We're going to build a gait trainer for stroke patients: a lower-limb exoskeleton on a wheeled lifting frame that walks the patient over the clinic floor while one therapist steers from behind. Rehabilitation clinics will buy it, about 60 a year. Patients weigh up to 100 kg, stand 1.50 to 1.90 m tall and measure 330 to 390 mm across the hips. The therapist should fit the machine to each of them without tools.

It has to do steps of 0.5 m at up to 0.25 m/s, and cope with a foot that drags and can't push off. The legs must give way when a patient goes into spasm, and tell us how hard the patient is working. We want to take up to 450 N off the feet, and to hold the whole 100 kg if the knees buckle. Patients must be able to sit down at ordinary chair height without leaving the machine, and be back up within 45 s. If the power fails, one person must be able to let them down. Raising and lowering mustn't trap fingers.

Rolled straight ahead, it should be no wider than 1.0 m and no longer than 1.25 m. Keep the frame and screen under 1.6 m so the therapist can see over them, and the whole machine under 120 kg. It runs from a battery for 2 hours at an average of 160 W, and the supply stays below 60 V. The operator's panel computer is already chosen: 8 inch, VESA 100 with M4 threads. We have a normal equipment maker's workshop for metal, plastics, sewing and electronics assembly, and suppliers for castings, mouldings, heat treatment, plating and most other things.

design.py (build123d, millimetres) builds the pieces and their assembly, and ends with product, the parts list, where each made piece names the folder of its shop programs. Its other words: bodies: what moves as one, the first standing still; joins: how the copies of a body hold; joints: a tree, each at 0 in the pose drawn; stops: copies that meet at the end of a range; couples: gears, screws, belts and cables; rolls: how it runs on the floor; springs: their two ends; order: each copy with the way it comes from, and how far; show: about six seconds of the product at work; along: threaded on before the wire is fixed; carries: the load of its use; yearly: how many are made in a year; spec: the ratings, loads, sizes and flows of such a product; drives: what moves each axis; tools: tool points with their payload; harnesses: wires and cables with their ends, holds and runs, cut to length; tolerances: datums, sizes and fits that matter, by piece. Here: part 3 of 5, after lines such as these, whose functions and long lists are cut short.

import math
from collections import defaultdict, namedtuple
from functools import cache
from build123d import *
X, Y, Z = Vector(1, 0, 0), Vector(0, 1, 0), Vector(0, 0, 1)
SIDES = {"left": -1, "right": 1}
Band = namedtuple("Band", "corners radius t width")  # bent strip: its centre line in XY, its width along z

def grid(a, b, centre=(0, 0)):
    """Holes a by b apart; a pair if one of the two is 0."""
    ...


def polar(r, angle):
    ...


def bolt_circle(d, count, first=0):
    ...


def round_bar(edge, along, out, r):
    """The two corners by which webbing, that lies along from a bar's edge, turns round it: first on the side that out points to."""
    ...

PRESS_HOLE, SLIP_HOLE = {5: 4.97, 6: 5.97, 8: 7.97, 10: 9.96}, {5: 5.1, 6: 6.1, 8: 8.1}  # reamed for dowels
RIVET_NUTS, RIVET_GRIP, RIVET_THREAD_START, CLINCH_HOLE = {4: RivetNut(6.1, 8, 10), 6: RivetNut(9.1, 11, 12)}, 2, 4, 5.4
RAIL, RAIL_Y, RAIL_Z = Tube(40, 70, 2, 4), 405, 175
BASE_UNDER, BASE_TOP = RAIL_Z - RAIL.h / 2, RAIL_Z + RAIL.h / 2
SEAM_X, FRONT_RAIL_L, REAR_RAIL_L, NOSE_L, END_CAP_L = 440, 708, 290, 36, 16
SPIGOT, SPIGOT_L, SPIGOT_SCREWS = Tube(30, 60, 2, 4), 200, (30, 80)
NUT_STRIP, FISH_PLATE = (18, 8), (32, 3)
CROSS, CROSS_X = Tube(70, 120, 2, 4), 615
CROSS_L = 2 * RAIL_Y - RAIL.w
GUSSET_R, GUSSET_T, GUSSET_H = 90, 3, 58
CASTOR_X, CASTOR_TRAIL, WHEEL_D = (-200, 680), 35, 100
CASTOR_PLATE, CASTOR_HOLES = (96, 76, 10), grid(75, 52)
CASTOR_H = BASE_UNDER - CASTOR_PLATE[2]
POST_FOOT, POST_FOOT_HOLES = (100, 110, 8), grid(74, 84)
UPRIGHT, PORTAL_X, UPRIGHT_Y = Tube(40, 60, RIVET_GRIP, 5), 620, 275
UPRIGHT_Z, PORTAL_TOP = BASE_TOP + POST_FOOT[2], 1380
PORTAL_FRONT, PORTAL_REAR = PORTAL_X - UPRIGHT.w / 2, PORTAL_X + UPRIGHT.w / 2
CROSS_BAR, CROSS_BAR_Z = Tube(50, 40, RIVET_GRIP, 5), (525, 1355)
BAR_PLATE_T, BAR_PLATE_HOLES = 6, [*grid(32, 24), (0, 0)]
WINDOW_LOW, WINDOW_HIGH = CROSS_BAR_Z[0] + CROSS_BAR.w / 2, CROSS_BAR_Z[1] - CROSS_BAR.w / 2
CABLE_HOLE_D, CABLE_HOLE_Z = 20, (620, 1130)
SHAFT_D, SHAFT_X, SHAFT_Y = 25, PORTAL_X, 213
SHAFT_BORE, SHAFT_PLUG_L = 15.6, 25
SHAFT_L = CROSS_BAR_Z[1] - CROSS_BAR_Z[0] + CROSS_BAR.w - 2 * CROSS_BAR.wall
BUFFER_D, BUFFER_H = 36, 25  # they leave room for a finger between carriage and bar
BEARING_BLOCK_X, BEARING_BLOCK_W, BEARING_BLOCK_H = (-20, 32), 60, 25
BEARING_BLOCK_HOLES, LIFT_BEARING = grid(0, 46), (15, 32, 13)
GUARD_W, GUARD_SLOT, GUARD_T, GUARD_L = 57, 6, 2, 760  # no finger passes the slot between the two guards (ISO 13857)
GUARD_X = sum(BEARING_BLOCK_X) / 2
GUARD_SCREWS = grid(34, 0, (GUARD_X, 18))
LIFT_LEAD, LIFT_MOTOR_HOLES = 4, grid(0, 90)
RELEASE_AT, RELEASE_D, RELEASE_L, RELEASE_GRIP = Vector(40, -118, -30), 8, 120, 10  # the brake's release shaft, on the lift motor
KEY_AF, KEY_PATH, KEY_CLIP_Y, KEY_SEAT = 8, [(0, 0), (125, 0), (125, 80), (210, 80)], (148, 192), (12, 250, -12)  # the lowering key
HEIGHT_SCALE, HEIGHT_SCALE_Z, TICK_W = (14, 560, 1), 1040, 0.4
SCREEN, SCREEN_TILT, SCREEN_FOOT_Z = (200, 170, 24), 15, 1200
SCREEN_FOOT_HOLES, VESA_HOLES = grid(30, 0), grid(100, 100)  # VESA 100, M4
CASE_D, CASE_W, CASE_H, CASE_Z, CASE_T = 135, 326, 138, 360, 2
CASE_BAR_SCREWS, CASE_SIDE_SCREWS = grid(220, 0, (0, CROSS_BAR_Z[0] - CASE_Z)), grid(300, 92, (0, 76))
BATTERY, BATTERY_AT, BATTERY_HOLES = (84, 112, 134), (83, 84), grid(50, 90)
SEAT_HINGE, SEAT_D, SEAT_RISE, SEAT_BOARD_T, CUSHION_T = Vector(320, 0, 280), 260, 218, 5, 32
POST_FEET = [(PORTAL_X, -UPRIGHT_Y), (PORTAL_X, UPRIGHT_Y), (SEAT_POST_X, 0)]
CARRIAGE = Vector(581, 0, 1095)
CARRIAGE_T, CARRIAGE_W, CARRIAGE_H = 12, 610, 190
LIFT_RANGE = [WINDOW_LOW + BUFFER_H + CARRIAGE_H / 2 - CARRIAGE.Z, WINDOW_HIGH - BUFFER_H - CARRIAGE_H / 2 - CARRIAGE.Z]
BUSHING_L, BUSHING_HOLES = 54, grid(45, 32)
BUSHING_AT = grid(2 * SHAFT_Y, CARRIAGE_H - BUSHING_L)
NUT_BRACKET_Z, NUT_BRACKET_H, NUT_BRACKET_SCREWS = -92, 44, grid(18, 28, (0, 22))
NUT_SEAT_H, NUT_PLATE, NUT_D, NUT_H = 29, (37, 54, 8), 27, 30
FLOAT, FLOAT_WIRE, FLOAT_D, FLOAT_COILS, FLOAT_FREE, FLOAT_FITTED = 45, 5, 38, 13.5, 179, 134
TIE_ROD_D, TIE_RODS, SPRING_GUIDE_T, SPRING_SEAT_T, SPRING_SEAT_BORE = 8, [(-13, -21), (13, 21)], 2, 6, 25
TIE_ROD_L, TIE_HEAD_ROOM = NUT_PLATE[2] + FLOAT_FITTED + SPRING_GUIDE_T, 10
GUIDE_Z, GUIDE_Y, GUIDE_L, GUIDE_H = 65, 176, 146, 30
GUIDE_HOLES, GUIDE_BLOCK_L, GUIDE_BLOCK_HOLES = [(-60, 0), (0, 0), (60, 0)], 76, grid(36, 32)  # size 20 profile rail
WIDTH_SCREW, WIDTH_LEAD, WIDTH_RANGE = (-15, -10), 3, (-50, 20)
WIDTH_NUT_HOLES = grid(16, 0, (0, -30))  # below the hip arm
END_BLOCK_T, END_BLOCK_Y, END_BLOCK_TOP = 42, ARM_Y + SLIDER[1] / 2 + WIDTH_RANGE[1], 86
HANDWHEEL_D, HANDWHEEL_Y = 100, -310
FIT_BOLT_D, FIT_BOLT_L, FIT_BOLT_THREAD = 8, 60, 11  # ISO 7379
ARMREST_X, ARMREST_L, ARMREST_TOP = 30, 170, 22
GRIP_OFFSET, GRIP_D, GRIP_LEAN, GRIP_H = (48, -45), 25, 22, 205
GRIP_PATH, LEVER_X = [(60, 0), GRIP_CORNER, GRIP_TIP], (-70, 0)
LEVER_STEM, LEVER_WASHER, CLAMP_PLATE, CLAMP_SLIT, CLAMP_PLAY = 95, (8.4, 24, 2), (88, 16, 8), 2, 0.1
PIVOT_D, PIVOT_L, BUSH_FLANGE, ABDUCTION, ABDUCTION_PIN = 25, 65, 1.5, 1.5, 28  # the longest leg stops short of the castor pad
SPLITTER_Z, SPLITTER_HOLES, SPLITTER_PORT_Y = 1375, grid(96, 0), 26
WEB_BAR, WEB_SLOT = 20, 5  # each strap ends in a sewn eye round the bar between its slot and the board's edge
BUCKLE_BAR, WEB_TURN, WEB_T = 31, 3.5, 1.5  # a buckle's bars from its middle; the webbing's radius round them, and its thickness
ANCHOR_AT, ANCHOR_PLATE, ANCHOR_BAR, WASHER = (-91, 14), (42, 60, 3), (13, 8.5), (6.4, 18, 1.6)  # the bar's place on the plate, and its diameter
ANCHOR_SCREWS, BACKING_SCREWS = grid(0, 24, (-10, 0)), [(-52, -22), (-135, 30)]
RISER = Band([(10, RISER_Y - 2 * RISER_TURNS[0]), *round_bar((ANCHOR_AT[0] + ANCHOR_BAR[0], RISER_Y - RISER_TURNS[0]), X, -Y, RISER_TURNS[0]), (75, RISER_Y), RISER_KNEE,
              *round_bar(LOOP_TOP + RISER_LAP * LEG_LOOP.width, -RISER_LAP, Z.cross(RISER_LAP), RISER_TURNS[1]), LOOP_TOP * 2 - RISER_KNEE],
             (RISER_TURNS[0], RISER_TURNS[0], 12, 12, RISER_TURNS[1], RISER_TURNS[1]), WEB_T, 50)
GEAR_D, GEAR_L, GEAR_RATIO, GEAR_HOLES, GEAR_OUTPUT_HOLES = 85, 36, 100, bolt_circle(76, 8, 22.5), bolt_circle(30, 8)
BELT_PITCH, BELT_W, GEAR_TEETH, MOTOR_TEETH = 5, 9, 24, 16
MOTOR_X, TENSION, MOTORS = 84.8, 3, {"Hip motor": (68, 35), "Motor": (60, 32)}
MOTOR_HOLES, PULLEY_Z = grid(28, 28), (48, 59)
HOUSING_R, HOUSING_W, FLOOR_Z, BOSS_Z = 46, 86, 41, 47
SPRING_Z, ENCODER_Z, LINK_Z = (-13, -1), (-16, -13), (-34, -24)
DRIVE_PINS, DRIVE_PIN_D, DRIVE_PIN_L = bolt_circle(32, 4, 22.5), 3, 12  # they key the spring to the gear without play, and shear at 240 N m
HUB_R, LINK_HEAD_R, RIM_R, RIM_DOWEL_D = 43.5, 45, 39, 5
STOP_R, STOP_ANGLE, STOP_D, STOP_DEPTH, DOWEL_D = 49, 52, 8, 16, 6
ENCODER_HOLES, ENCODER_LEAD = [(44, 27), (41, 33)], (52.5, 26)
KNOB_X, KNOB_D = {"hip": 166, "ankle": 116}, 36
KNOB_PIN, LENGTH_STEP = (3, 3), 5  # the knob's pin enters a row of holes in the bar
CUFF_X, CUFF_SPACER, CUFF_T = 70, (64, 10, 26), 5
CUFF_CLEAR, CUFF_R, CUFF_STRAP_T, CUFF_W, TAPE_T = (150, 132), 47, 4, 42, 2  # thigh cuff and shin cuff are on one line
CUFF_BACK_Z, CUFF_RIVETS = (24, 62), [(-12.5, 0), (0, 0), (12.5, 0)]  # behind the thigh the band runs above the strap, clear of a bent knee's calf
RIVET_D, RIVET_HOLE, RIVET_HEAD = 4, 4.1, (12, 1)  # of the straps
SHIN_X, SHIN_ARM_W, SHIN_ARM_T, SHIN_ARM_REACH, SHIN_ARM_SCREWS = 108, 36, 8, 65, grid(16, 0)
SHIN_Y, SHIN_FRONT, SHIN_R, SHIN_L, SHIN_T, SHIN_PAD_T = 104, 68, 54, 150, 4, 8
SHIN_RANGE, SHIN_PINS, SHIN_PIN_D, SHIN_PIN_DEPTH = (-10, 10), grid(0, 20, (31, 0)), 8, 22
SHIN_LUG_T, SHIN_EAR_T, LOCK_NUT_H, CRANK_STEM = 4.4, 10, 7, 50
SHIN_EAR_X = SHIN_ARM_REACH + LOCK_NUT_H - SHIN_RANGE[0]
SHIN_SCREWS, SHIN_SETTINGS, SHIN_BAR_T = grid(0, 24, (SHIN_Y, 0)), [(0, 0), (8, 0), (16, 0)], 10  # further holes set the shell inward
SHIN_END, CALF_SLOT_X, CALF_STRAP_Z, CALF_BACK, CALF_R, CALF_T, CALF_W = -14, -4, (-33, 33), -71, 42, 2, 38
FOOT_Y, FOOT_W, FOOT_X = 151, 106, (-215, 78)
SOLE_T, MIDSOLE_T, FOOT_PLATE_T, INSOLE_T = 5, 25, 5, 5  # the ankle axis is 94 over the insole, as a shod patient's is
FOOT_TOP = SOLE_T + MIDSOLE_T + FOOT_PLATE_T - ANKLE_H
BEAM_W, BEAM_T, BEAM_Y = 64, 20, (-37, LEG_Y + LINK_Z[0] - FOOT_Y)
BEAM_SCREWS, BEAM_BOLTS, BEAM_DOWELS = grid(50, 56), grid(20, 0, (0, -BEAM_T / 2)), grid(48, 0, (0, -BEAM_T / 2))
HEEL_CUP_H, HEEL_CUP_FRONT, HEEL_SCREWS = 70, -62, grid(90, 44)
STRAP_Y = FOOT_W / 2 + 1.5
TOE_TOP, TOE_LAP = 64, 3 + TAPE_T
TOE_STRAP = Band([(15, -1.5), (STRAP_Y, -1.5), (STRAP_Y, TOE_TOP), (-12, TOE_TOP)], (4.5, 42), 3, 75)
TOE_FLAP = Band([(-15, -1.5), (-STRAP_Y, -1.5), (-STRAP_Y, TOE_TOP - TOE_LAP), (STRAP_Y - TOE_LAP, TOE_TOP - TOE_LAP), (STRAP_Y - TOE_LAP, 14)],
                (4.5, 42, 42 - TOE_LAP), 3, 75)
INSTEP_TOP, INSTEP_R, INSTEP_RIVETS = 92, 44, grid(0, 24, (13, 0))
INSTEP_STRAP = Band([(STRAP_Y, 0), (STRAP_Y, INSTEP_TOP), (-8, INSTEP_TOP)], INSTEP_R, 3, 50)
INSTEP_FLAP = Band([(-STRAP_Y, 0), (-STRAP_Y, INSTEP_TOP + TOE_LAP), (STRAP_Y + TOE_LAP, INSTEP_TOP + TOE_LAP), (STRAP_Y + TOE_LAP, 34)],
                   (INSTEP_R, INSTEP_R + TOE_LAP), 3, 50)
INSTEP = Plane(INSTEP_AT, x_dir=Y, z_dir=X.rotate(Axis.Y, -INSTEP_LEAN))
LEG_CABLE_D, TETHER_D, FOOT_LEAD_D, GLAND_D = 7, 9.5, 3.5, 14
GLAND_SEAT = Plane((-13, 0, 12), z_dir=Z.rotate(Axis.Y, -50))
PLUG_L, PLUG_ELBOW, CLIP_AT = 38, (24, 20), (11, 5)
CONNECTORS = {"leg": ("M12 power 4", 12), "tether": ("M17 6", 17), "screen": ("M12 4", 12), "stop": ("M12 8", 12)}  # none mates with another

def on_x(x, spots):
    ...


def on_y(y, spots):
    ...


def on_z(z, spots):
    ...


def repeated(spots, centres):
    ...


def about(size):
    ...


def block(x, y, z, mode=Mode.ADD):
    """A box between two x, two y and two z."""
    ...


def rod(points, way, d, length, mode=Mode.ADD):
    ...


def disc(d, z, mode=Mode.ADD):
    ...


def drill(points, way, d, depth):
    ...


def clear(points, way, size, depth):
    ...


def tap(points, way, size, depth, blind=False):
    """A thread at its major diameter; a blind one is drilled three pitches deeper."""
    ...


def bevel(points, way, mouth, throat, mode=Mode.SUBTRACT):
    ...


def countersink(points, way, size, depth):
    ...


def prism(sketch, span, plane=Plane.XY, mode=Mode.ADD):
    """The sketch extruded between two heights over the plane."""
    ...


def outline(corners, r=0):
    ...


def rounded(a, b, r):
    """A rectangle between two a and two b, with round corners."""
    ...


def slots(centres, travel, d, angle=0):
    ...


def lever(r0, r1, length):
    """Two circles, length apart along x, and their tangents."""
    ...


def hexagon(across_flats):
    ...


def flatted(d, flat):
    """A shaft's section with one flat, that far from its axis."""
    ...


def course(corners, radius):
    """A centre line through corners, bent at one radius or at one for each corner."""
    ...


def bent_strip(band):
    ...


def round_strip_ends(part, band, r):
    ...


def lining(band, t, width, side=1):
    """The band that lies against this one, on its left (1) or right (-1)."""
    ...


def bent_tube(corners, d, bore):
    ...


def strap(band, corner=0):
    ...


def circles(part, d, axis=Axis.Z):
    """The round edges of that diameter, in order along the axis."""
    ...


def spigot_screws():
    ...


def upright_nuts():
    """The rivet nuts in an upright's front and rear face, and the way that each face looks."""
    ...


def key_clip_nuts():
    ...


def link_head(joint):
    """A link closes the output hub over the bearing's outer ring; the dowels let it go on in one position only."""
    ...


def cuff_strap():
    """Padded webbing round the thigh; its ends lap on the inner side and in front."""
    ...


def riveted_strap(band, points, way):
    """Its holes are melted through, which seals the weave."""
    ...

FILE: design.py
def make_lower_cuff_strap():
    return riveted_strap(cuff_strap(), on_y(CUFF_SPACER[1] + CUFF_T, CUFF_RIVETS), Y)


def make_shin_arm():
    """Reaches forward from the shank link to the two guide pins, and with a lug round the cover's edge to the crank."""
    near, far, front = -LINK_Z[0], SHIN_ARM_T - LINK_Z[0], SHIN_ARM_REACH
    lug = front - SHIN_LUG_T
    with BuildPart() as part:
        prism(outline([(-22, near), (32, near), (40, 23), (lug, 23), (lug, -8), (front, -8), (front, far), (-22, far)]), about(SHIN_ARM_W))
        fillet(part.edges().filter_by(Axis.Z).filter_by(lambda e: 0 < e.center().X < front - 1 and e.center().Y > 0), 9)
        countersink(on_y(far, [(0, x) for x, _ in SHIN_ARM_SCREWS]), -Y, 5, SHIN_ARM_T)
        drill([(front, 0, 0)], -X, 6.2, SHIN_LUG_T)
        drill(on_x(front, SHIN_PINS), -X, PRESS_HOLE[SHIN_PIN_D], SHIN_PIN_DEPTH)
        drill(on_x(front, SHIN_PINS), -X, SHIN_PIN_D - 0.2, SHIN_PIN_DEPTH + 1)
    return part.part


def make_shin_bar():
    """Slides on the pins with its hub; the crank's stem runs in its ear. It bears the knee's peak torque with 45 MPa."""
    back, ear, face = SHIN_FRONT, SHIN_EAR_X, SHIN_EAR_X + SHIN_EAR_T
    plan = [(ear, -8), (face, -8), (face, 12), (face + 4, 22), (face + 4, 48), (back + SHIN_BAR_T, 72), (back + SHIN_BAR_T, 128), (back, 128), (back, 54), (ear - 6, 44), (ear - 6, 22), (ear, 12)]
    with BuildPart() as part:
        prism(outline(plan), about(SHIN_ARM_W))
        fillet(part.edges().filter_by(Axis.Z).filter_by(lambda e: 0 < e.center().Y < SHIN_Y), 9)
        fillet(part.edges().filter_by(Axis.Z).filter_by(lambda e: not 0 < e.center().Y < SHIN_Y), 2)
        drill(on_x(back, SHIN_PINS), X, SLIP_HOLE[SHIN_PIN_D], 40)
        tap([(ear, 0, 0)], X, 6, SHIN_EAR_T)
        clear(on_x(back, repeated(SHIN_SCREWS, SHIN_SETTINGS)), X, 4, SHIN_BAR_T)
    return part.part


def shin_band(end=SHIN_END):
    front, half = SHIN_FRONT - SHIN_T / 2, SHIN_R + 3
    return Band([(end, SHIN_Y - half), (front, SHIN_Y - half), (front, SHIN_Y + half), (end, SHIN_Y + half)], SHIN_R - 6, SHIN_T, SHIN_L)


def shin_pad_band():
    return lining(shin_band(CALF_SLOT_X + WEB_SLOT), SHIN_PAD_T, SHIN_L + 10)


def calf_band():
    """Both ends pass through the shell's slots and lie back on the strap: the outer one is sewn down, the inner one closes by hook and loop."""
    r, laps, ends = (SHIN_T + CALF_T) / 2, (CALF_T + 0.1, CALF_T + TAPE_T), []
    for side, lap in zip((-1, 1), laps):
        tail = [(CALF_BACK - lap, 4), (CALF_BACK - lap, SHIN_R + lap), (SHIN_END - 10, SHIN_R + lap), (SHIN_END - 2, SHIN_R + 2 * r),
                *round_bar((CALF_SLOT_X, SHIN_R + r), -X, Y, r), (CALF_BACK, SHIN_R)]
        ends.append([(p.X, SHIN_Y + side * p.Y) for p in map(Vector, tail)])
    return Band(ends[0] + ends[1][::-1], (CALF_R + laps[0], 5, 5, r, r, CALF_R, CALF_R, r, r, 5, 5, CALF_R + laps[1]), CALF_T, CALF_W)


def make_shin_shell():
    with BuildPart() as part:
        bent_strip(shin_band())
        round_strip_ends(part, shin_band(), 18)
        prism(slots([(CALF_SLOT_X + WEB_SLOT / 2, z) for z in CALF_STRAP_Z], CALF_W, WEB_SLOT, 90), about(4 * SHIN_Y), Plane.XZ, Mode.SUBTRACT)
        countersink(on_x(SHIN_FRONT - SHIN_T, SHIN_SCREWS), X, 4, SHIN_T)
    return part.part


def make_shin_pad():
    return strap(shin_pad_band(), 14)


def make_calf_strap():
    return strap(calf_band())


# ======== Feet ========

def on_foot_bracket(spots):
    """Places on the foot beam's end in the ankle's plane: x down."""
    return [(FOOT_PLATE_T - FOOT_TOP - z, x) for x, z in spots]


def make_foot_bracket():
    end = FOOT_PLATE_T - FOOT_TOP + BEAM_T
    with BuildPart() as part:
        prism(lever(LINK_HEAD_R, BEAM_W / 2, end), LINK_Z)
        block((end, end + BEAM_W), about(2 * BEAM_W), LINK_Z, Mode.SUBTRACT)
        prism(slots([(76, 0)], 24, 30), LINK_Z, mode=Mode.SUBTRACT)
        link_head("ankle")
        clear(on_z(LINK_Z[0], on_foot_bracket(BEAM_BOLTS)), Z, 8, 10)
        drill(on_z(LINK_Z[0], on_foot_bracket(BEAM_DOWELS)), Z, SLIP_HOLE[DOWEL_D], 10)
    return part.part


def make_foot_beam():
    """Lies across under the foot plate and takes the patient's weight out to the bracket."""
    with BuildPart() as part:
        prism(rounded(about(BEAM_W), BEAM_Y, 2), (-BEAM_T, 0))
        prism(rounded(about(36), (-27, 33), 9), (-BEAM_T, 0), mode=Mode.SUBTRACT)
        tap(on_z(0, BEAM_SCREWS), -Z, 5, BEAM_T)
        tap(on_y(BEAM_Y[1], BEAM_BOLTS), -Y, 8, 17, blind=True)
        drill(on_y(BEAM_Y[1], BEAM_DOWELS), -Y, PRESS_HOLE[DOWEL_D], 11)
        drill(on_y(BEAM_Y[1], BEAM_DOWELS), -Y, DOWEL_D - 0.2, 12)
    return part.part


def sole_outline(inset=0):
    return rounded((FOOT_X[0] + inset, FOOT_X[1] - inset), about(FOOT_W - 2 * inset), 48 - inset)


def make_foot_plate():
    with BuildPart() as part:
        prism(sole_outline(), (0, FOOT_PLATE_T))
        countersink(on_z(FOOT_PLATE_T, BEAM_SCREWS), -Z, 5, FOOT_PLATE_T)
        tap(on_z(0, HEEL_SCREWS), Z, 4, FOOT_PLATE_T)
    return part.part


def make_midsole():
    """Turned over for the other foot."""
    with BuildPart() as part:
        prism(sole_outline(), about(MIDSOLE_T))
        block(about(BEAM_W + 1), (BEAM_Y[0] - 0.5, FOOT_W), about(MIDSOLE_T), Mode.SUBTRACT)
    return part.part


def make_sole():
    with BuildPart() as part:
        prism(sole_outline(), (-SOLE_T, 0))
    return part.part


def make_heel_cup():
    with BuildPart() as part:
        prism(sole_outline(), (0, HEEL_CUP_H))
        prism(sole_outline(3), (4, HEEL_CUP_H), mode=Mode.SUBTRACT)
        side_view = outline([(HEEL_CUP_FRONT, -30), (120, -30), (120, HEEL_CUP_H - 2), (10, HEEL_CUP_H - 8), (HEEL_CUP_FRONT, 32)], 20)
        prism(side_view, about(2 * FOOT_W), Plane.XZ, Mode.INTERSECT)
        countersink(on_z(4, HEEL_SCREWS), -Z, 4, 4)
        drill([INSTEP.from_local_coords(p) for p in on_x(-FOOT_W / 2, INSTEP_RIVETS)], Y, RIVET_HOLE, FOOT_W)
        drill([(FOOT_X[1], 0, 7)], -X, 5, 4)  # for the insole's lead
    return part.part


def make_toe_strap():
    return strap(TOE_STRAP)


def make_toe_flap():
    return strap(TOE_FLAP)


def make_instep_strap():
    return riveted_strap(INSTEP_STRAP, on_x(FOOT_W / 2, INSTEP_RIVETS), X)


def make_instep_flap():
    return riveted_strap(INSTEP_FLAP, on_x(-FOOT_W / 2, INSTEP_RIVETS), -X)


# ======== Standard parts ========

def screw(standard, d, length):
    with BuildPart() as part:
        disc(d, (-length, 0))
        top = 0
        if standard == "ISO4762":
            top = d
            disc({2.5: 4.5, 3: 5.5, 4: 7, 5: 8.5, 6: 10, 8: 13}[d], (0, top))
        elif standard == "ISO7380":
            top, head = 0.55 * d, {3: 5.7, 4: 7.6, 5: 9.5, 6: 10.5, 8: 14}[d]
            with BuildSketch(Plane.XZ):
                with BuildLine():
                    Polyline((0.36 * d, top), (0, top), (0, 0), (head / 2, 0), (head / 2, 0.08 * d))
                    RadiusArc((0.36 * d, top), (head / 2, 0.08 * d), d)
                make_face()
            revolve()
        elif standard == "ISO10642":
            Cone(d / 2, 1.12 * d, 0.62 * d, align=(Align.CENTER, Align.CENTER, Align.MAX))
        if standard == "ISO4017":
            prism(hexagon(1.6 * d), (0, 0.64 * d))
        else:
            prism(hexagon(0.6 * d), (top - 0.4 * d, top), mode=Mode.SUBTRACT)
    return part.part


def nut(d, across_flats, height, dome=0):
    with BuildPart() as part:
        prism(hexagon(across_flats), (0, height))
        if dome:
            disc(0.95 * across_flats, (height, dome))
            fillet(part.edges().group_by(Axis.Z)[-1], 0.45 * across_flats)
        disc(d, (0, 1.2 * d if dome else height), Mode.SUBTRACT)
    return part.part


def ring(bore, d, z):
    with BuildPart() as part:
        disc(d, z)
        if bore:
            disc(bore, z, Mode.SUBTRACT)
    return part.part


def rivet_nut(d):
    hole, head, length = RIVET_NUTS[d]
    with BuildPart() as part:
        disc(hole, (-length, 0))
        bevel([(0, 0, 0)], -Z, head, hole, Mode.ADD)
        disc(head, (-RIVET_GRIP - 1.5, -RIVET_GRIP))
        disc(d, (-length, 0), Mode.SUBTRACT)
        disc(d + 0.8, (-RIVET_THREAD_START, 0), Mode.SUBTRACT)
    return part.part

def strap_rivet(grip, tail):
    """As set: its wide head bears on the webbing."""
    with BuildPart() as part:
        disc(RIVET_HEAD[0], (0, RIVET_HEAD[1]))
        fillet(part.edges().group_by(Axis.Z)[-1], 0.8)
        disc(RIVET_D, (-grip, 0))
        disc(tail[0], (-grip - tail[1], -grip))
    return part.part


def make_wing_nut_m4():
    with BuildPart() as part:
        disc(8, (0, 4.6))
        wings = [(-2.5, 1), (2.5, 1), (10, 7), (10, 10.5), (6.5, 10.5), (2.8, 4), (-2.8, 4), (-6.5, 10.5), (-10, 10.5), (-10, 7)]
        prism(outline(wings), about(2), Plane.XZ)
        disc(4, (0, 4.6), Mode.SUBTRACT)
    return part.part


def make_clinch_nut_m4():
    with BuildPart() as part:
        disc(CLINCH_HOLE, (-0.9, 0))
        disc(7.9, (0, 2))
        disc(4, (-0.9, 2), Mode.SUBTRACT)
    return part.part


def flanged_bush(bore, d, length, flange):
    with BuildPart() as part:
        disc(d, (-length, 0))
        disc(flange, (0, BUSH_FLANGE))
        disc(bore + 0.06, (-length, BUSH_FLANGE), Mode.SUBTRACT)
    return part.part


def grommet(bore, hole, wall):
    with BuildPart() as part:
        disc(hole, (-wall, 0))
        disc(hole + 4, (0, 2))
        disc(hole + 1, (-wall - 1, -wall))
        disc(bore, (-wall - 1, 2), Mode.SUBTRACT)
    return part.part


def make_gear_seal():
    with BuildPart() as part:
        Torus(32.75, 0.75)
    return part.part


# ======== Bought units ========

def make_castor_plate():
    with BuildPart() as part:
        prism(rounded(about(CASTOR_PLATE[0]), about(CASTOR_PLATE[1] - 4), 9), (CASTOR_H - 4, CASTOR_H))
        disc(44, (CASTOR_H - 16, CASTOR_H - 4))
        disc(20, (CASTOR_H - 50, CASTOR_H - 16))
        clear(on_z(CASTOR_H, CASTOR_HOLES), -Z, 8, 4)
    return part.part


def make_castor_fork():
    axle = Vector(CASTOR_TRAIL, 0, WHEEL_D / 2)
    with BuildPart() as part:
        disc(48, (24, CASTOR_H - 16))
        fillet(part.edges().group_by(Axis.Z)[0], 16)
        rod([axle - Y * 13], Y, WHEEL_D - 8, 26)
        for side in (-1, 1):
            drill([axle + Y * side * 13], Y * side, WHEEL_D + 4, 20)
        drill([axle - Y * 13], Y, 12.1, 26)
        block((58, 84), about(8.1), (65.95, 74.05), Mode.SUBTRACT)
        drill([(58, -8.05, 70)], Y, 14.1, 16.1)
        disc(20.1, (CASTOR_H - 50, CASTOR_H), Mode.SUBTRACT)
    return part.part


def make_castor_pedal():
    with BuildPart() as part:
        prism(outline([(60, 84), (64, 110), (70, 110), (80, 78), (112, 66), (112, 58), (74, 62)], 2), about(24), Plane.XZ)
        drill([(CASTOR_TRAIL, -13, WHEEL_D / 2)], Y, WHEEL_D - 7.9, 26)
        block((58, 80), about(8), (66, 74))
        rod([(58, -8, 70)], Y, 14, 16)
    return part.part


def make_castor_wheel():
    with BuildPart() as part:
        for z in ((-37, -14), (14, 37)):
            disc(WHEEL_D - 12, z)
        fillet(part.edges().group_by(Axis.Z)[0] + part.edges().group_by(Axis.Z)[-1], 2)
        for z in ((-28, -22), (22, 28)):
            disc(WHEEL_D - 8, z)
        disc(12, about(28))
    return part.part


def make_castor_tyre():
    with BuildPart() as part:
        disc(WHEEL_D, about(20))
        fillet(part.edges().filter_by(GeomType.CIRCLE), 4)
        disc(WHEEL_D - 12, about(20), Mode.SUBTRACT)
        disc(WHEEL_D - 8, about(6), Mode.SUBTRACT)
    return part.part


def make_guide_shaft():
    with BuildPart() as part:
        disc(SHAFT_D, about(SHAFT_L))
        chamfer(circles(part, SHAFT_D), 1)
        disc(SHAFT_BORE, about(SHAFT_L - 2 * SHAFT_PLUG_L), Mode.SUBTRACT)
        for end in (-1, 1):
            tap([(0, 0, end * SHAFT_L / 2)], Z * -end, 8, SHAFT_PLUG_L)
    return part.part


def make_linear_bearing():
    face = CARRIAGE.X + CARRIAGE_T - SHAFT_X
    with BuildPart() as part:
        prism(outline([(face, -30), (14, -30), (25, -17), (25, 17), (14, 30), (face, 30)]), about(BUSHING_L))
        disc(SHAFT_D + 0.04, about(BUSHING_L), Mode.SUBTRACT)
        tap(on_x(face, BUSHING_HOLES), X, 8, 18)
    return part.part


def make_lift_screw():
    """Its origin is the shoulder that stands on the lower bearing.

    Without power the brake is released by its knob, and the lowering key, put through the top bar, winds the patient down to the seat:
    1.3 N m, or 16 N at the grip, and 96 turns in under a minute. The screw locks itself when the key is let go.
    """
    length = WINDOW_HIGH - WINDOW_LOW - 2 * BEARING_BLOCK_H
    with BuildPart() as part:
        disc(20, (0, length - 1))
        disc(LIFT_BEARING[0] - 0.02, (-LIFT_BEARING[2], length + LIFT_BEARING[2]))
        prism(flatted(12, 5), (-115, -LIFT_BEARING[2]))
        prism(hexagon(8), (length + 3, length + LIFT_BEARING[2]), mode=Mode.SUBTRACT)
    return part.part


def make_lift_nut():
    length, width, t = NUT_PLATE
    with BuildPart() as part:
        prism(rounded(about(length), about(width), 4), (0, t))
        disc(NUT_D, (t, NUT_H))
        chamfer(circles(part, NUT_D)[-1], 0.6)
        disc(20.1, (0, NUT_H), Mode.SUBTRACT)
        block(about(6.1), about(NUT_D), (0, 5), Mode.SUBTRACT)
        drill(on_z(0, TIE_RODS), Z, TIE_ROD_D + 0.3, t)
    return part.part


def make_safety_nut():
    """Led by its dogs, it runs unloaded 2 under the lift nut and catches that if its thread wears through."""
    with BuildPart() as part:
        disc(NUT_D, (-22, -2))
        block(about(6), about(NUT_D - 1), (-2, 3))
        disc(20.1, (-22, 3), Mode.SUBTRACT)
    return part.part


def make_lift_motor():
    with BuildPart() as part:
        prism(rounded(about(36), about(106), 6), (-14, 0))
        prism(rounded((-18, 52), about(52), 8), (-56, -3))
        rod([(26, -26, -30)], -Y, 50, 84)
        rod([(26, -110, -30)], -Y, 44, 28)  # the brake
        drill([RELEASE_AT], X, RELEASE_D + 0.06, 20)
        disc(26, (-53, -3), Mode.SUBTRACT)
        disc(16, (-56, 0), Mode.SUBTRACT)
        tap(on_z(0, LIFT_MOTOR_HOLES), -Z, 6, 13)
    return part.part


def make_lift_motor_shaft():
    with BuildPart() as part:
        disc(25.9, (-52.95, -3.05))
        prism(flatted(12.04, 5.02), (-55, -1), mode=Mode.SUBTRACT)
    return part.part


def make_brake_release():
    """A quarter turn of its cam lifts the brake and holds it off."""
    with BuildPart() as part:
        disc(RELEASE_D, (0, RELEASE_L - RELEASE_GRIP))
        prism(flatted(RELEASE_D, 3), (RELEASE_L - RELEASE_GRIP, RELEASE_L))
    return part.part


def make_release_knob():
    with BuildPart() as part:
        prism(slots([(0, 0)], 28, 8, 90), (4, 18))
        fillet(part.edges().group_by(Axis.Z)[-1], 2)
        disc(16, (0, 14))
        prism(flatted(RELEASE_D - 0.04, 2.98), (0, RELEASE_GRIP), mode=Mode.SUBTRACT)
    return part.part


def make_lowering_key():
    with BuildPart() as part:
        sweep(Plane.YZ * hexagon(KEY_AF), course(KEY_PATH, 12))
        rod([Vector(KEY_PATH[-1]) + X * 2], -X, 18, 70)
        fillet(circles(part, 18, Axis.X), 3)
    return part.part


def make_key_clip():
    """Its screw is the origin; the key lies along y in its jaws."""
    out, _, low = KEY_SEAT
    with BuildPart() as part:
        block((0, 2), about(14), (low, 6))
        block((0, out + KEY_AF / 2 + 2), about(14), (low - 7, low + 7))
        block((out - KEY_AF / 2, 2 * out), about(14), [low + z for z in about(KEY_AF / math.cos(math.pi / 6))], Mode.SUBTRACT)
        clear([(0, 0, 0)], X, 4, 2)
    return part.part


def make_battery():
    with BuildPart() as part:
        prism(rounded(about(BATTERY[0]), about(BATTERY[1]), 6), (0, BATTERY[2]))
        tap(on_z(0, BATTERY_HOLES), Z, 4, 8)
    return part.part


def make_main_switch():
    with BuildPart() as part:
        block(about(21), about(15), (0, 2))
        block(about(19), about(12.7), (-11, 0))
        block(about(19.9), about(6), (-4, -CASE_T))
        block(about(7.8), about(4.8), (-17, -11))
        prism(outline([(-8, 2), (8, 2), (8, 5), (-8, 3)]), about(10), Plane.XZ)
    return part.part


def make_charging_jack():
    with BuildPart() as part:
        disc(10, (0, 2))
        disc(8, (-8, 0))
        disc(6.5, (-13, -8))
        disc(5.6, (-8, 2), Mode.SUBTRACT)
    return part.part


def panel_socket(kind):
    d = CONNECTORS[kind][1]
    with BuildPart() as part:
        prism(hexagon(d + 5), (0, 3))
        disc(d, (-10, 11))
    return part.part


def straight_plug(kind):
    d = CONNECTORS[kind][1]
    with BuildPart() as part:
        disc(d + 4, (0, 12))
        disc(d + 2, (12, 28))
        disc(d - 2, (28, PLUG_L))
        disc(d, (0, 8), Mode.SUBTRACT)
    return part.part


def angled_plug(kind):
    d = CONNECTORS[kind][1]
    with BuildPart() as part:
        disc(d + 4, (0, 12))
        disc(d + 2, (12, PLUG_ELBOW[1] + d / 2 + 1))
        rod([(0, 0, PLUG_ELBOW[1])], X, d - 2, PLUG_ELBOW[0])
        disc(d, (0, 8), Mode.SUBTRACT)
    return part.part


def make_cable_clip():
    """A P-clip: its screw is the origin, the cable runs along x."""
    with BuildPart() as part:
        block(about(10), (-6, CLIP_AT[0]), (0, 2))
        rod([(-5, *CLIP_AT)], X, 2 * CLIP_AT[1] - 0.2, 10)
        drill([(-5, *CLIP_AT)], X, LEG_CABLE_D, 10)
        clear([(0, 0, 0)], Z, 4, 2)
    return part.part


def make_panel_computer():
    with BuildPart() as part:
        prism(rounded(about(SCREEN[0]), about(SCREEN[1]), 10), (0, SCREEN[2]))
        fillet(part.edges().group_by(Axis.Z)[0], 4)
        block(about(SCREEN[0] - 30), about(SCREEN[1] - 30), (SCREEN[2] - 1, SCREEN[2]), Mode.SUBTRACT)
        tap(on_z(0, VESA_HOLES), Z, 4, 8)
        rod([(-SCREEN[0] / 2, 0, 14)], -X, 12, 8)
    return part.part


def make_stop_button_box():
    with BuildPart() as part:
        prism(rounded(about(54), (-12, 80), 5), (0, 4))
        prism(rounded(about(54), (16, 80), 5), (4, 50))
        clear(on_z(0, SCREEN_FOOT_HOLES), Z, 6, 4)
        rod([(0, 16, 36)], -Y, 12, 8)
        drill([(0, 48, 50)], -Z, 22, 20)
    return part.part


def make_stop_button():
    with BuildPart() as part:
        rod([(0, 48, 30)], Z, 22, 34)
        rod([(0, 48, 64)], Z, 40, 13)
        fillet(part.edges().group_by(Axis.Z)[-1], 7)
    return part.part


def make_splitter():
    with BuildPart() as part:
        prism(rounded(about(110), about(16), 5), (0, 4), Plane.YZ)
        prism(rounded(about(80), about(50), 5), (0, 26), Plane.YZ)
        clear(on_x(0, SPLITTER_HOLES), X, 4, 4)
        rod([(26, 0, 8)], X, 17, 8)
        rod(on_z(-25, grid(0, 2 * SPLITTER_PORT_Y, (15, 0))), -Z, 12, 8)
    return part.part


def make_seat_cushion():
    with BuildPart() as part:
        disc(SEAT_D, (0, CUSHION_T))
        fillet(part.edges().group_by(Axis.Z)[-1], 16)
    return part.part


def make_width_rail():
    with BuildPart() as part:
        block((-17.5, 0), about(GUIDE_L), about(20))
        for side in (-1, 1):
            block((-13, -8), about(GUIDE_L), (side * 7.5, side * 10), Mode.SUBTRACT)
        clear(on_x(0, GUIDE_HOLES), -X, 5, 17.5)
        drill(on_x(-17.5, GUIDE_HOLES), X, 9.5, 8.5)
    return part.part


def make_width_block():
    with BuildPart() as part:
        block((-GUIDE_H, -4.6), about(GUIDE_BLOCK_L), about(44))
        block((-17.55, 0), about(GUIDE_BLOCK_L), about(20.1), Mode.SUBTRACT)
        for side in (-1, 1):
            block((-12.95, -8.05), about(GUIDE_BLOCK_L), (side * 7.55, side * 11))
        tap(on_x(-GUIDE_H, GUIDE_BLOCK_HOLES), X, 5, 8)
    return part.part


def make_width_screw():
    shoulder = END_BLOCK_Y - BUSH_FLANGE - 0.15
    with BuildPart() as part:
        disc(14, about(2 * shoulder))
        disc(10, (-shoulder - 20, -HANDWHEEL_Y))
        prism(flatted(10, 4), (-HANDWHEEL_Y, -HANDWHEEL_Y + 20))
    return part.part


def make_width_nut():
    with BuildPart() as part:
        block((-GUIDE_H, -3), about(30), (WIDTH_SCREW[1] - 26, WIDTH_SCREW[1] + 12))
        drill(on_y(-15, [WIDTH_SCREW]), Y, 14.1, 30)
        tap(on_x(-GUIDE_H, WIDTH_NUT_HOLES), X, 5, 9)
    return part.part


def make_handwheel():
    rim = HANDWHEEL_D / 2 - 7
    with BuildPart() as part:
        add(ring(HANDWHEEL_D - 28, HANDWHEEL_D, (18, 32)))
        fillet(part.edges().filter_by(GeomType.CIRCLE), 4)
        disc(28, (0, 30))
        for angle in (0, 120, 240):
            prism(slots([polar(rim / 2, angle)], rim - 4, 10, angle), (22.5, 27.5))
        rod([(*polar(rim, 240), 30)], Z, 5.6, 5)
        rod([(*polar(rim, 240), 33)], Z, 18, 48)
        fillet(part.edges().group_by(Axis.Z)[-1], 5)
        prism(flatted(10.04, 4.02), (0, 20), mode=Mode.SUBTRACT)
        tap([(14, 0, 8)], -X, 6, 12)
    return part.part


def make_fitted_bolt():
    with BuildPart() as part:
        disc(6, (-FIT_BOLT_L - FIT_BOLT_THREAD, -FIT_BOLT_L))
        disc(FIT_BOLT_D - 0.03, (-FIT_BOLT_L, 0))
        disc(13, (0, 5.5))
        prism(hexagon(4), (2.2, 5.5), mode=Mode.SUBTRACT)
    return part.part


def make_dog_screw():
    with BuildPart() as part:
        disc(5.5, (0, 4))
        disc(8, (4, 12))
        prism(hexagon(4), (9, 12), mode=Mode.SUBTRACT)
    return part.part


def make_knob_stem():
    """The hollow M6 screw; its end, the origin, clamps the bar."""
    return ring(KNOB_PIN[0] + 0.06, 6, (0, 50))


def make_star_knob():
    """Turned, it drives the stem; pulled, it draws its sprung pin out of the bar."""
    with BuildPart() as part:
        disc(KNOB_D, (52, 64))
        drill(on_z(52, bolt_circle(KNOB_D + 7, 7)), Z, 11, 12)
        chamfer(part.edges().group_by(Axis.Z)[-1], 1.5)
        disc(14, (43, 52))
        disc(6.06, (43, 50), Mode.SUBTRACT)
        disc(KNOB_PIN[0], (-KNOB_PIN[1], 50))
    return part.part


def make_clamp_lever():
    with BuildPart() as part:
        disc(8, (-LEVER_STEM, 0))
        disc(14, (0, 11))
        prism(lever(8, 6, 46), (9, 15))
    return part.part


def make_clamp_crank():
    with BuildPart() as part:
        disc(6, (-CRANK_STEM, 0))
        disc(14, (0, 7))
        prism(lever(7, 6, 28), (7, 12))
        rod([(28, 0, 12)], Z, 15, 24)
        fillet(part.edges().group_by(Axis.Z)[-1], 5)
    return part.part


def make_grip():
    with BuildPart() as part:
        bent_tube([(-ARMREST_L / 2 - 30, 0), *GRIP_PATH[1:]], GRIP_D + 8, GRIP_D)
    return part.part


def tube_plug(bore, d):
    with BuildPart() as part:
        disc(d, (0, 5))
        fillet(part.edges().group_by(Axis.Z)[-1], 4)
        disc(bore + 0.6, (-14, 0))
        disc(bore - 5, (-14, 0), Mode.SUBTRACT)
    return part.part


def buckle(band):
    """A buckle, closed; two layers of webbing pass along x."""
    t, width = 2 * band.t + 0.2, band.width + 0.2
    with BuildPart() as part:
        prism(rounded(about(56), about(width + 12), 6), (-t - 2, 7))
        fillet(part.edges().group_by(Axis.Z)[-1], 2)
        drill(on_z(-t - 2, grid(0, width + 26)), Z, 20, t + 9)
        block(about(56), about(width), (-t, 0), Mode.SUBTRACT)
    return part.part


def release_buckle(band):
    """A side-release buckle, closed. At each end the webbing goes round a bar, where its tail sets the length."""
    low, high = -band.t / 2, 2 * WEB_TURN + band.t / 2
    with BuildPart() as part:
        prism(rounded(about(2 * BUCKLE_BAR + 16), about(band.width + 10), 4), (low, high))
        drill(on_z(low, grid(0, band.width + 22)), Z, 20, high - low)
        with Locations(grid(2 * BUCKLE_BAR, 0)):
            block(about(18), about(band.width + 1), (low, high), Mode.SUBTRACT)
        rod(on_y(-band.width / 2 - 1, grid(2 * BUCKLE_BAR, 0, (0, WEB_TURN))), Y, 2 * WEB_TURN - band.t, band.width + 2)
    return part.part


def make_riser_buckle():
    """Its plate is bolted down metal on metal."""
    (length, width, t), (x, d) = ANCHOR_PLATE, ANCHOR_BAR
    level = t + WEB_T + d / 2
    with BuildPart() as part:
        prism(rounded(about(length), about(width), 6), (0, t))
        for side in (-1, 1):
            prism(rounded((x - 14, x + 5), (0, level + 5), 3), sorted((side * (RISER.width / 2 + 0.5), side * (width / 2 - 1.5))), Plane.XZ)
        rod([(x, -RISER.width / 2 - 1, level)], Y, d, RISER.width + 2)
        clear(on_z(0, ANCHOR_SCREWS), Z, 8, t)
    return part.part


def make_cuff_tape():
    band = cuff_strap()
    lap = [(band.corners[0][0], band.corners[-2][1]), *band.corners[-2:]]
    return strap(lining(band._replace(corners=lap, radius=band.radius[-1]), TAPE_T, 38, -1))


def make_toe_tape():
    lap = [(STRAP_Y, TOE_FLAP.corners[-1][1]), *TOE_STRAP.corners[-2:]]
    return strap(lining(TOE_STRAP._replace(corners=lap, radius=TOE_STRAP.radius[-1]), TAPE_T, 50))


def make_instep_tape():
    lap = [(STRAP_Y, INSTEP_FLAP.corners[-1][1]), *INSTEP_STRAP.corners[1:]]
    return strap(lining(INSTEP_STRAP._replace(corners=lap), TAPE_T, 50, -1)._replace(radius=INSTEP_R + TOE_LAP / 2))


def make_calf_tape():
    gap = (CALF_T + TAPE_T) / 2
    back, side = CALF_BACK - gap, SHIN_Y + SHIN_R + gap
    return strap(Band([(back, SHIN_Y + 4), (back, side), (SHIN_END - 12, side)], CALF_R + gap, TAPE_T, CALF_W))


def make_sensor_insole():
    with BuildPart() as part:
        prism(sole_outline(4), (0, 4 + INSOLE_T))
        block((HEEL_CUP_FRONT - 1, FOOT_X[1]), about(FOOT_W), (0, 4), Mode.SUBTRACT)
    return part.part


def make_gear_case():
    """Circular spline and the outer ring of the crossed-roller bearing."""
    with BuildPart() as part:
        disc(GEAR_D - 0.04, (0, GEAR_L))
        chamfer(circles(part, GEAR_D - 0.04), 0.5)
        disc(66, (0, 14), Mode.SUBTRACT)
        disc(63, (14, GEAR_L - 2), Mode.SUBTRACT)
        disc(16, (0, GEAR_L), Mode.SUBTRACT)
        add(ring(63.4, 67.6, (GEAR_L - 1.2, GEAR_L)), mode=Mode.SUBTRACT)
        tap(on_z(GEAR_L, GEAR_HOLES), -Z, 4, 9)
    return part.part


def make_gear_output():
    """Flexspline and the inner ring of the crossed-roller bearing."""
    with BuildPart() as part:
        disc(65.9, (0, 13.9))
        disc(62.9, (13.9, GEAR_L - 2.5))
        disc(61, (14, GEAR_L), Mode.SUBTRACT)
        disc(40, (SPRING_Z[1], 0))
        disc(13.96, (SPRING_Z[1] - 4, SPRING_Z[1]))
        chamfer(circles(part, 13.96)[0], 0.5)
        tap(on_z(SPRING_Z[1], GEAR_OUTPUT_HOLES), Z, 5, 12)
        drill(on_z(SPRING_Z[1], DRIVE_PINS), Z, DRIVE_PIN_D, DRIVE_PIN_L / 2)
    return part.part


def make_wave_generator():
    with BuildPart() as part:
        disc(60.9, (GEAR_L - 13, GEAR_L - 3))
        prism(flatted(8.05, 3.52), (0, GEAR_L), mode=Mode.SUBTRACT)
        drill(on_z(0, bolt_circle(32, 6)), Z, 10, GEAR_L)
    return part.part


def motor_stator(d, length):
    with BuildPart() as part:
        disc(d, (GEAR_L - length, GEAR_L))
        disc(22, (GEAR_L, GEAR_L + 3))
        disc(d - 4, (GEAR_L - length, GEAR_L - 9), Mode.SUBTRACT)
        disc(46, (GEAR_L - length + 6, GEAR_L - 9))
        disc(8.06, (0, FLOOR_Z), Mode.SUBTRACT)
        tap(on_z(GEAR_L, MOTOR_HOLES), -Z, 4, 8)
    return part.part


def motor_rotor(d, length):
    with BuildPart() as part:
        disc(d - 6, (GEAR_L - length + 1, GEAR_L - 10))
        disc(47, (GEAR_L - length + 4, GEAR_L), Mode.SUBTRACT)
        disc(8, (GEAR_L - length + 1, PULLEY_Z[0] - 3))
        prism(flatted(8, 3.5), (PULLEY_Z[0] - 3, PULLEY_Z[1]))
    return part.part


def pulley_radius(teeth):
    """Over the teeth of a 5M pulley."""
    return teeth * BELT_PITCH / (2 * math.pi) - 0.57


def pulley(teeth, flange):
    with BuildPart() as part:
        disc(2 * pulley_radius(teeth), PULLEY_Z)
        drill(on_z(PULLEY_Z[0], bolt_circle(2 * pulley_radius(teeth) - 1.2, teeth)), Z, 3.1, PULLEY_Z[1] - PULLEY_Z[0])
        disc(2 * pulley_radius(teeth) + 5, flange)
        prism(flatted(8.04, 3.52), PULLEY_Z, mode=Mode.SUBTRACT)
    return part.part


def make_gear_pulley():
    return pulley(GEAR_TEETH, (PULLEY_Z[0], PULLEY_Z[0] + 0.8))


def make_motor_pulley():
    return pulley(MOTOR_TEETH, (PULLEY_Z[1] - 0.8, PULLEY_Z[1]))


def make_toothed_belt():
    large, small = pulley_radius(GEAR_TEETH), pulley_radius(MOTOR_TEETH)
    span = [sum(PULLEY_Z) / 2 + z for z in about(BELT_W)]
    with BuildPart() as part:
        prism(lever(large + 1.7, small + 1.7, MOTOR_X), span)
        prism(lever(large, small, MOTOR_X), span, mode=Mode.SUBTRACT)
    return part.part


def make_encoder_head():
    with BuildPart() as part:
        prism(outline([(36, 23), (55, 23), (55, 31), (42, 38), (35, 34)], 1), (ENCODER_Z[0], 0))
        disc(2 * HUB_R + 4, (ENCODER_Z[0], 0), Mode.SUBTRACT)
        clear(on_z(0, ENCODER_HOLES), -Z, 2.5, -ENCODER_Z[0])
        drill(on_z(ENCODER_Z[0], ENCODER_HOLES), Z, 4.9, 5)
    return part.part


def make_tether_gland():
    with BuildPart() as part:
        disc(GLAND_D, (-11, 0))
        prism(hexagon(GLAND_D + 4), (0, 4))
        disc(GLAND_D + 3, (4, 20))
        disc(TETHER_D, (-11, 20), Mode.SUBTRACT)
    return part.part


# ======== Assembly: where each copy stands, what it moves with, and how it goes in ========
# Every screw in metal, but for the knobs, levers and wing nuts, is set in medium thread lock

PLACES, BODIES = defaultdict(list), defaultdict(list, frame=[])
JOINS, JOINTS, COUPLES, STOPS, DRIVES, WHEELS, SPRINGS = [], [], [], [], [], [], []
ENDS, HOLDS, MODULES = {}, {}, {}


def at(origin, z=Z, x=None):
    return Location(Plane(origin, x_dir=x, z_dir=z))


class Bench:
    """The steps of one sub-assembly. Places and ways are given in its frame; copies go to its body."""

    def __init__(self, body, frame=Location(), steps=None):
        self.body, self.frame, self.steps = body, frame, [] if steps is None else steps

    def on(self, body=None, frame=None):
        return Bench(body or self.body, self.frame if frame is None else frame, self.steps)

    def moved(self, place):
        return self.on(frame=self.frame * place)

    def aside(self):
        return Bench(self.body, self.frame)

    def point(self, p=(0, 0, 0)):
        return [round(v, 4) for v in (self.frame * Pos(Vector(p))).position]

    def way(self, v):
        return [round(c, 7) for c in (self.frame * Pos(Vector(v))).position - self.frame.position]

    def copy(self, piece, place=Location()):
        PLACES[piece].append(self.frame * place)
        BODIES[self.body].append(f"{piece}-{len(PLACES[piece])}")
        return BODIES[self.body][-1]

    def step(self, copies, way=None, travel=40):
        self.steps.append({"put": copies} | ({"from": self.way(way), "travel": travel} if way is not None else {}))
        return copies

    def fit(self, piece, place=Location(), way=None, travel=40, **joins):
        name = self.step([self.copy(piece, place)], way, travel)[0]
        for kind, others in joins.items():
            JOINS.extend([name, other, kind] for other in ([others] if isinstance(others, str) else others))
        return name

    def fasten(self, piece, points, way, travel=None):
        """Screws or nuts that bear on these points and come from that way."""
        travel = travel or float(piece.rpartition("x")[2]) + 4
        return self.step([self.copy(piece, at(p, way)) for p in points], way, travel)

    def press_in(self, piece, points, way, holder):
        # Dowels are pressed cold; the knurled inserts are melted in
        JOINS.extend([name, holder, "press"] for name in self.fasten(piece, points, way))

    def set_rivet_nuts(self, size, points, way, tube):
        JOINS.extend([name, tube, "stake"] for name in self.fasten(f"Rivet nut M{size}", points, way, 16))

    def take(self, name, other, way=None, travel=40):
        self.steps.append({"group": name, "steps": other.steps})
        self.step(["@" + name], way, travel)

    def joint(self, name, kind, moves, origin, axis, **more):
        JOINTS.append({"name": name, "type": kind, "on": self.body, "moves": moves, "at": self.point(origin), "axis": self.way(axis), **more})

    def end(self, copy, by, origin, out, **more):
        return {"on": copy, "by": by, "at": self.point(origin), "out": self.way(out), **more}

    def socket(self, name, kind, origin, out, wall, leads=None):
        """A socket and its nut in a wall; its leads come out of its back."""
        socket = self.fit(f"{kind.capitalize()} socket", at(origin, out), out, 14)
        self.fit(f"Socket nut M{CONNECTORS[kind][1]}", at(origin - out * wall, -out), -out, 10)
        ENDS[name + " socket"] = self.end(socket, "lead", origin - out * (10 if leads is None else 11), -out if leads is None else leads, row=self.way(Z), pitch=2.9)
        return socket

    def plug(self, name, kind, socket, origin, out, turn=None):
        """A plug on its socket; an angled one leads the cable toward turn."""
        plug = self.fit(f"{'Straight' if turn is None else 'Angled'} {kind} plug", at(origin, out, turn), out, 14)
        tail = origin + (out * PLUG_L if turn is None else out * PLUG_ELBOW[1] + turn * PLUG_ELBOW[0])
        alike = {"keyed": "label; all sockets of the legs have the same pins"} if kind == "leg" else {}
        ENDS[name] = self.end(socket, CONNECTORS[kind][0], tail, out if turn is None else turn, drawn=plug, **alike)

    def thread(self, piece, place=Location(), **joins):
        name = self.fit(piece, place, **joins)
        self.steps[-1]["in_place"] = "threaded"
        return name

    def clip(self, name, origin, out, along, screw_length):
        seat = self.moved(at(origin, out, along))
        HOLDS[name] = {"by": seat.fit("Cable clip", way=Z, travel=15), "at": seat.point((0, *CLIP_AT)), "along": seat.way(X)}
        seat.fasten(f"Button screw M4x{screw_length}", [(0, 0, 2)], Z)


def fit_castor(bench, name):
    fork, wheel, axle = bench.on(name + " fork"), bench.on(name + " wheel"), Vector(CASTOR_TRAIL, 0, WHEEL_D / 2)
    tyres = [wheel.copy("Castor tyre", at(axle + Y * side * 25, Y)) for side in (-1, 1)]
    bench.step([bench.copy("Castor plate"), fork.copy("Castor fork"), fork.copy("Castor pedal"), wheel.copy("Castor wheel", at(axle, Y)), *tyres], -Z)
    bench.fasten("Button screw M8x12", on_z(CASTOR_H - 4, CASTOR_HOLES), -Z)
    bench.joint(name + " swivel", "hinge", fork.body, (0, 0, CASTOR_H - 30), Z)
    fork.joint(name + " wheel", "hinge", wheel.body, axle, Y)
    WHEELS.append([name + " wheel", *tyres])


def build_base(bench):
    weld, rails = bench.aside(), {}
    cross = weld.fit("Cross member", Pos(CROSS_X, 0, RAIL_Z))
    for side in SIDES.values():
        rails[side] = weld.fit("Rear rail", Pos(SEAM_X, side * RAIL_Y, RAIL_Z), Y * side, weld=cross)
        corner = weld.moved(at((CROSS_X - CROSS.h / 2, side * CROSS_L / 2, RAIL_Z), Z * side, X))
        web = corner.fit("Gusset web", way=Z, travel=70, weld=[cross, rails[side]])
        for up in (-1, 1):
            corner.fit("Gusset", Pos(0, 0, up * (GUSSET_H - GUSSET_T) / 2), Z * up, weld=[cross, rails[side], web])
        weld.fit("Rail collar", Pos(SEAM_X, side * RAIL_Y, RAIL_Z), -X, weld=rails[side])
        weld.fit("Castor pad", Pos(CASTOR_X[1], side * RAIL_Y, CASTOR_H), -Z, weld=rails[side])
    sleeves = weld.step([weld.copy("Bolt sleeve", Pos(p)) for p in on_z(BASE_UNDER, repeated(POST_FOOT_HOLES, POST_FEET))], -Z, 80)
    JOINS.extend([name, cross, "weld"] for name in sleeves)
    bench.take("base weldment", weld)
    for hand, side in SIDES.items():
        seam = bench.moved(Pos(SEAM_X, side * RAIL_Y, RAIL_Z))
        joiner = seam.aside().moved(Pos(0, 0, (SPIGOT.h - RAIL.h) / 2 + RAIL.wall))
        spigot = joiner.fit("Rail spigot")
        joiner.fit("Nut strip", Pos(0, 0, SPIGOT.wall - SPIGOT.h / 2), X, SPIGOT_L + 10, weld=spigot)
        seam.take(f"{hand} spigot", joiner, -X, SPIGOT_L)
        front = seam.aside()
        rail = front.fit("Front rail")
        front.fit("Castor pad", Pos(CASTOR_X[0] - SEAM_X, 0, CASTOR_H - RAIL_Z), -Z, weld=rail)
        seam.take(f"{hand} front rail", front, -X, SPIGOT_L)
        seam.fit("Fish plate", Pos(0, 0, -RAIL.h / 2), -Z)
        seam.fasten("Button screw M8x16", on_z(-RAIL.h / 2 - FISH_PLATE[1], spigot_screws()), -Z)
        seam.fit("Rail nose", Pos(-FRONT_RAIL_L, 0, 0), -X, glue=rail)
        seam.fit("Rail end cap", at((REAR_RAIL_L, 0, 0), Z, -X), X, glue=rails[side])
        for end, x in zip(("front", "rear"), CASTOR_X):
            fit_castor(bench.moved(Pos(x, side * RAIL_Y, 0)), f"{hand} {end} castor")


def bolt_foot(bench, x, y):
    holes = repeated(POST_FOOT_HOLES, [(x, y)])
    bench.fasten("Hexagon bolt M10x90", on_z(BASE_UNDER - 1, holes), -Z)
    bench.fasten("Dome nut M10", on_z(UPRIGHT_Z, holes), Z, 20)


def cross_bar(bench):
    """A cross bar with its plates and the lift screw's bearing."""
    bar = bench.fit("Cross bar")
    for side in (-1, 1):
        bench.fit("Bar plate", at((-CROSS_BAR.h / 2, side * UPRIGHT_Y, 0), Z * side, X), -X, weld=bar)
    top = bench.moved(Pos(0, 0, CROSS_BAR.w / 2))
    top.set_rivet_nuts(6, on_z(0, BEARING_BLOCK_HOLES), Z, bar)
    bench.set_rivet_nuts(4, on_x(-CROSS_BAR.h / 2, [(y, 0) for y, _ in CASE_BAR_SCREWS]), -X, bar)
    housing = top.fit("Bearing block", way=Z)
    top.fasten("Cap screw M6x30", on_z(BEARING_BLOCK_H - 6.5, BEARING_BLOCK_HOLES), Z)
    seat = Pos(0, 0, BEARING_BLOCK_H - LIFT_BEARING[2])
    outer, inner = top.step([top.copy("Lift bearing outer ring", seat), top.on("lift screw").copy("Lift bearing inner ring", seat)], Z)
    JOINS.extend([[outer, housing, "press"], [inner, "Lift screw-1", "glue"]])
    return bar


def screw_cross_bar(bench, z):
    bench.fasten("Button screw M6x20", on_x(PORTAL_FRONT - BAR_PLATE_T, repeated(BAR_PLATE_HOLES, grid(2 * UPRIGHT_Y, 0, (0, z)))), -X)


def build_lift_screw(bench):
    column = bench.aside().moved(Pos(PORTAL_X, 0, CARRIAGE.Z + NUT_BRACKET_Z + NUT_SEAT_H))
    nuts, hanger = column.on("lift nut"), column.on("carriage")
    spindle = bench.on("lift screw").copy("Lift screw", Pos(PORTAL_X, 0, WINDOW_LOW + BEARING_BLOCK_H))
    _, lift_nut, _ = column.step([spindle, nuts.copy("Lift nut"), nuts.copy("Safety nut")])
    bracket = hanger.fit("Nut bracket", Pos(0, 0, -NUT_SEAT_H), -Z, 620)
    hanger.fasten("Tie rod", on_z(0, TIE_RODS), Z, 20)
    hanger.fasten("Cap screw M5x30", on_z(TIE_HEAD_ROOM - NUT_SEAT_H, TIE_RODS), -Z)
    spring = nuts.fit("Float spring", Pos(0, 0, NUT_PLATE[2]), Z, 300)
    guide = hanger.fit("Spring guide", Pos(0, 0, TIE_ROD_L), Z, 240)
    hanger.fit("Spring seat", Pos(0, 0, TIE_ROD_L), Z, 160, glue=guide)
    hanger.fasten("Cap screw M5x16", on_z(TIE_ROD_L + SPRING_SEAT_T, TIE_RODS), Z)
    bench.take("lift screw", column, Z, 130)
    nuts.joint("float", "slide", "carriage", (0, 0, NUT_PLATE[2] / 2), Z, range=[-FLOAT, 0], after={"lift": FLOAT})
    STOPS.extend({"joint": "float", "at": end, "between": [piece, lift_nut]} for end, piece in ((-FLOAT, guide), (0, bracket)))
    SPRINGS.append({"copy": spring, "from": [nuts.body, column.point(Z * NUT_PLATE[2])], "to": [hanger.body, column.point(Z * (NUT_PLATE[2] + FLOAT_FITTED))]})
    return spindle, lift_nut

def build_portal(bench):
    for hand, side in SIDES.items():
        post = bench.aside().moved(Pos(PORTAL_X, side * UPRIGHT_Y, 0))
        upright = post.fit("Upright", way=Z, weld=post.fit("Post foot", Pos(0, 0, BASE_TOP)))
        for points, out in upright_nuts():
            post.set_rivet_nuts(6, points, out, upright)
        if side < 0:
            post.fit("Height scale", at((-UPRIGHT.w / 2, 6, HEIGHT_SCALE_Z), -X, -Y), -X, glue=upright)  # by elastic acrylic tape
        for z in CABLE_HOLE_Z:
            post.fit("Upright grommet", at((UPRIGHT.w / 2, 0, z), X), X)
        bench.take(f"{hand} upright", post, Z)
        bolt_foot(bench, PORTAL_X, side * UPRIGHT_Y)

    lower = bench.aside().moved(Pos(PORTAL_X, 0, CROSS_BAR_Z[0]))
    cross_bar(lower)
    under = Pos(0, 0, -CROSS_BAR.w / 2)
    release = lower.on("brake release").moved(under * at(RELEASE_AT, X, Z))
    *motor, cam = lower.step([lower.copy("Lift motor", under), lower.on("lift screw").copy("Lift motor shaft", under), release.copy("Brake release")], -Z)
    release.on("frame").joint("brake release", "hinge", release.body, (0, 0, 4), Z, range=[0, 90], holds_by=[cam, motor[0]])
    lower.fasten("Cap screw M6x12", on_z(CROSS_BAR.wall - CROSS_BAR.w / 2, LIFT_MOTOR_HOLES), Z, 65)
    ENDS["lift phases"] = lower.moved(under).end(motor[0], "lead", (26, -80, -55), -Z, row=lower.way(Y), pitch=2.6)
    for lead, y in (("lift brake", -64), ("lift encoder", -50), ("lift height", -36)):
        ENDS[lead] = lower.moved(under).end(motor[0], "lead", (26, y, -55), -Z, row=lower.way(Y), pitch=1.2)
    bench.take("lower bar", lower, -X, 120)
    screw_cross_bar(bench, CROSS_BAR_Z[0])

    carriage = bench.on("carriage")
    spindle, lift_nut = build_lift_screw(bench)
    shafts = grid(0, 2 * SHAFT_Y, (SHAFT_X, 0))
    for x, y in shafts:
        shaft = bench.fit("Guide shaft", Pos(x, y, sum(CROSS_BAR_Z) / 2), Z, 60)
        low = bench.fit("Lift buffer", Pos(x, y, WINDOW_LOW), Z, SHAFT_L, press=shaft)
        bearings = [carriage.fit("Linear bearing", Pos(x, y, CARRIAGE.Z + z), Z, 420) for u, z in BUSHING_AT if u == y]
        high = bench.fit("Lift buffer", Pos(x, y, WINDOW_HIGH - BUFFER_H), Z, 90, press=shaft)
    upper = bench.aside().moved(at((PORTAL_X, 0, CROSS_BAR_Z[1]), -Z, X))
    upper.set_rivet_nuts(4, key_clip_nuts(), X, cross_bar(upper))
    bench.take("top bar", upper, Z, 110)
    screw_cross_bar(bench, CROSS_BAR_Z[1])
    bench.fit("Upright cap", Pos(PORTAL_X, UPRIGHT_Y, PORTAL_TOP), Z, glue="Upright-2")
    top = bench.moved(Pos(PORTAL_X, -UPRIGHT_Y, PORTAL_TOP))
    seat = top.moved(Location(GLAND_SEAT))
    gland = seat.fit("Tether gland", way=Z, glue=top.fit("Tether cap", way=Z, glue="Upright-1"))
    HOLDS["gland"] = {"by": gland, "at": seat.point((0, 0, 10)), "along": seat.way(Z)}
    for z, up in zip(CROSS_BAR_Z, (-1, 1)):
        bench.fasten("Button screw M8x20", on_z(z + up * CROSS_BAR.w / 2, shafts), Z * up)
        bench.fasten("Set screw M6x12", on_x(SHAFT_X - SHAFT_D / 2 - 12, grid(2 * SHAFT_Y, 0, (0, z))), -X)
    for side in SIDES.values():
        face = side * (BEARING_BLOCK_W / 2 + GUARD_T)
        bench.fit("Screw guard", at((PORTAL_X + GUARD_X, face, sum(CROSS_BAR_Z) / 2), Z, X * -side), Y * side)
        holes = [(PORTAL_X + x, level) for x, z in GUARD_SCREWS for level in (WINDOW_LOW + z, WINDOW_HIGH - z)]
        bench.fasten("Button screw M4x8", on_y(face, holes), Y * side)

    bench.joint("lift", "slide", "lift nut", (SHAFT_X, 0, CARRIAGE.Z), Z, range=LIFT_RANGE)
    bench.joint("lift screw", "hinge", "lift screw", (PORTAL_X, 0, WINDOW_LOW), Z)
    COUPLES.append({"follows": "lift screw", "drive": "lift", "ratio": -360 / LIFT_LEAD, "between": [spindle, lift_nut], "unit": True})
    STOPS.extend({"joint": "lift", "at": end, "between": pair} for end, pair in zip(LIFT_RANGE, ([bearings[0], low], [bearings[1], high])))
    # Without power the motor's spring brake holds the patient: 0.5 N m through 15:1, against 1 N m from the load on a frictionless screw
    DRIVES.append({"joint": "lift", "by": motor, "rated": 2400, "peak": 4000, "speed": 13, "brake": True})
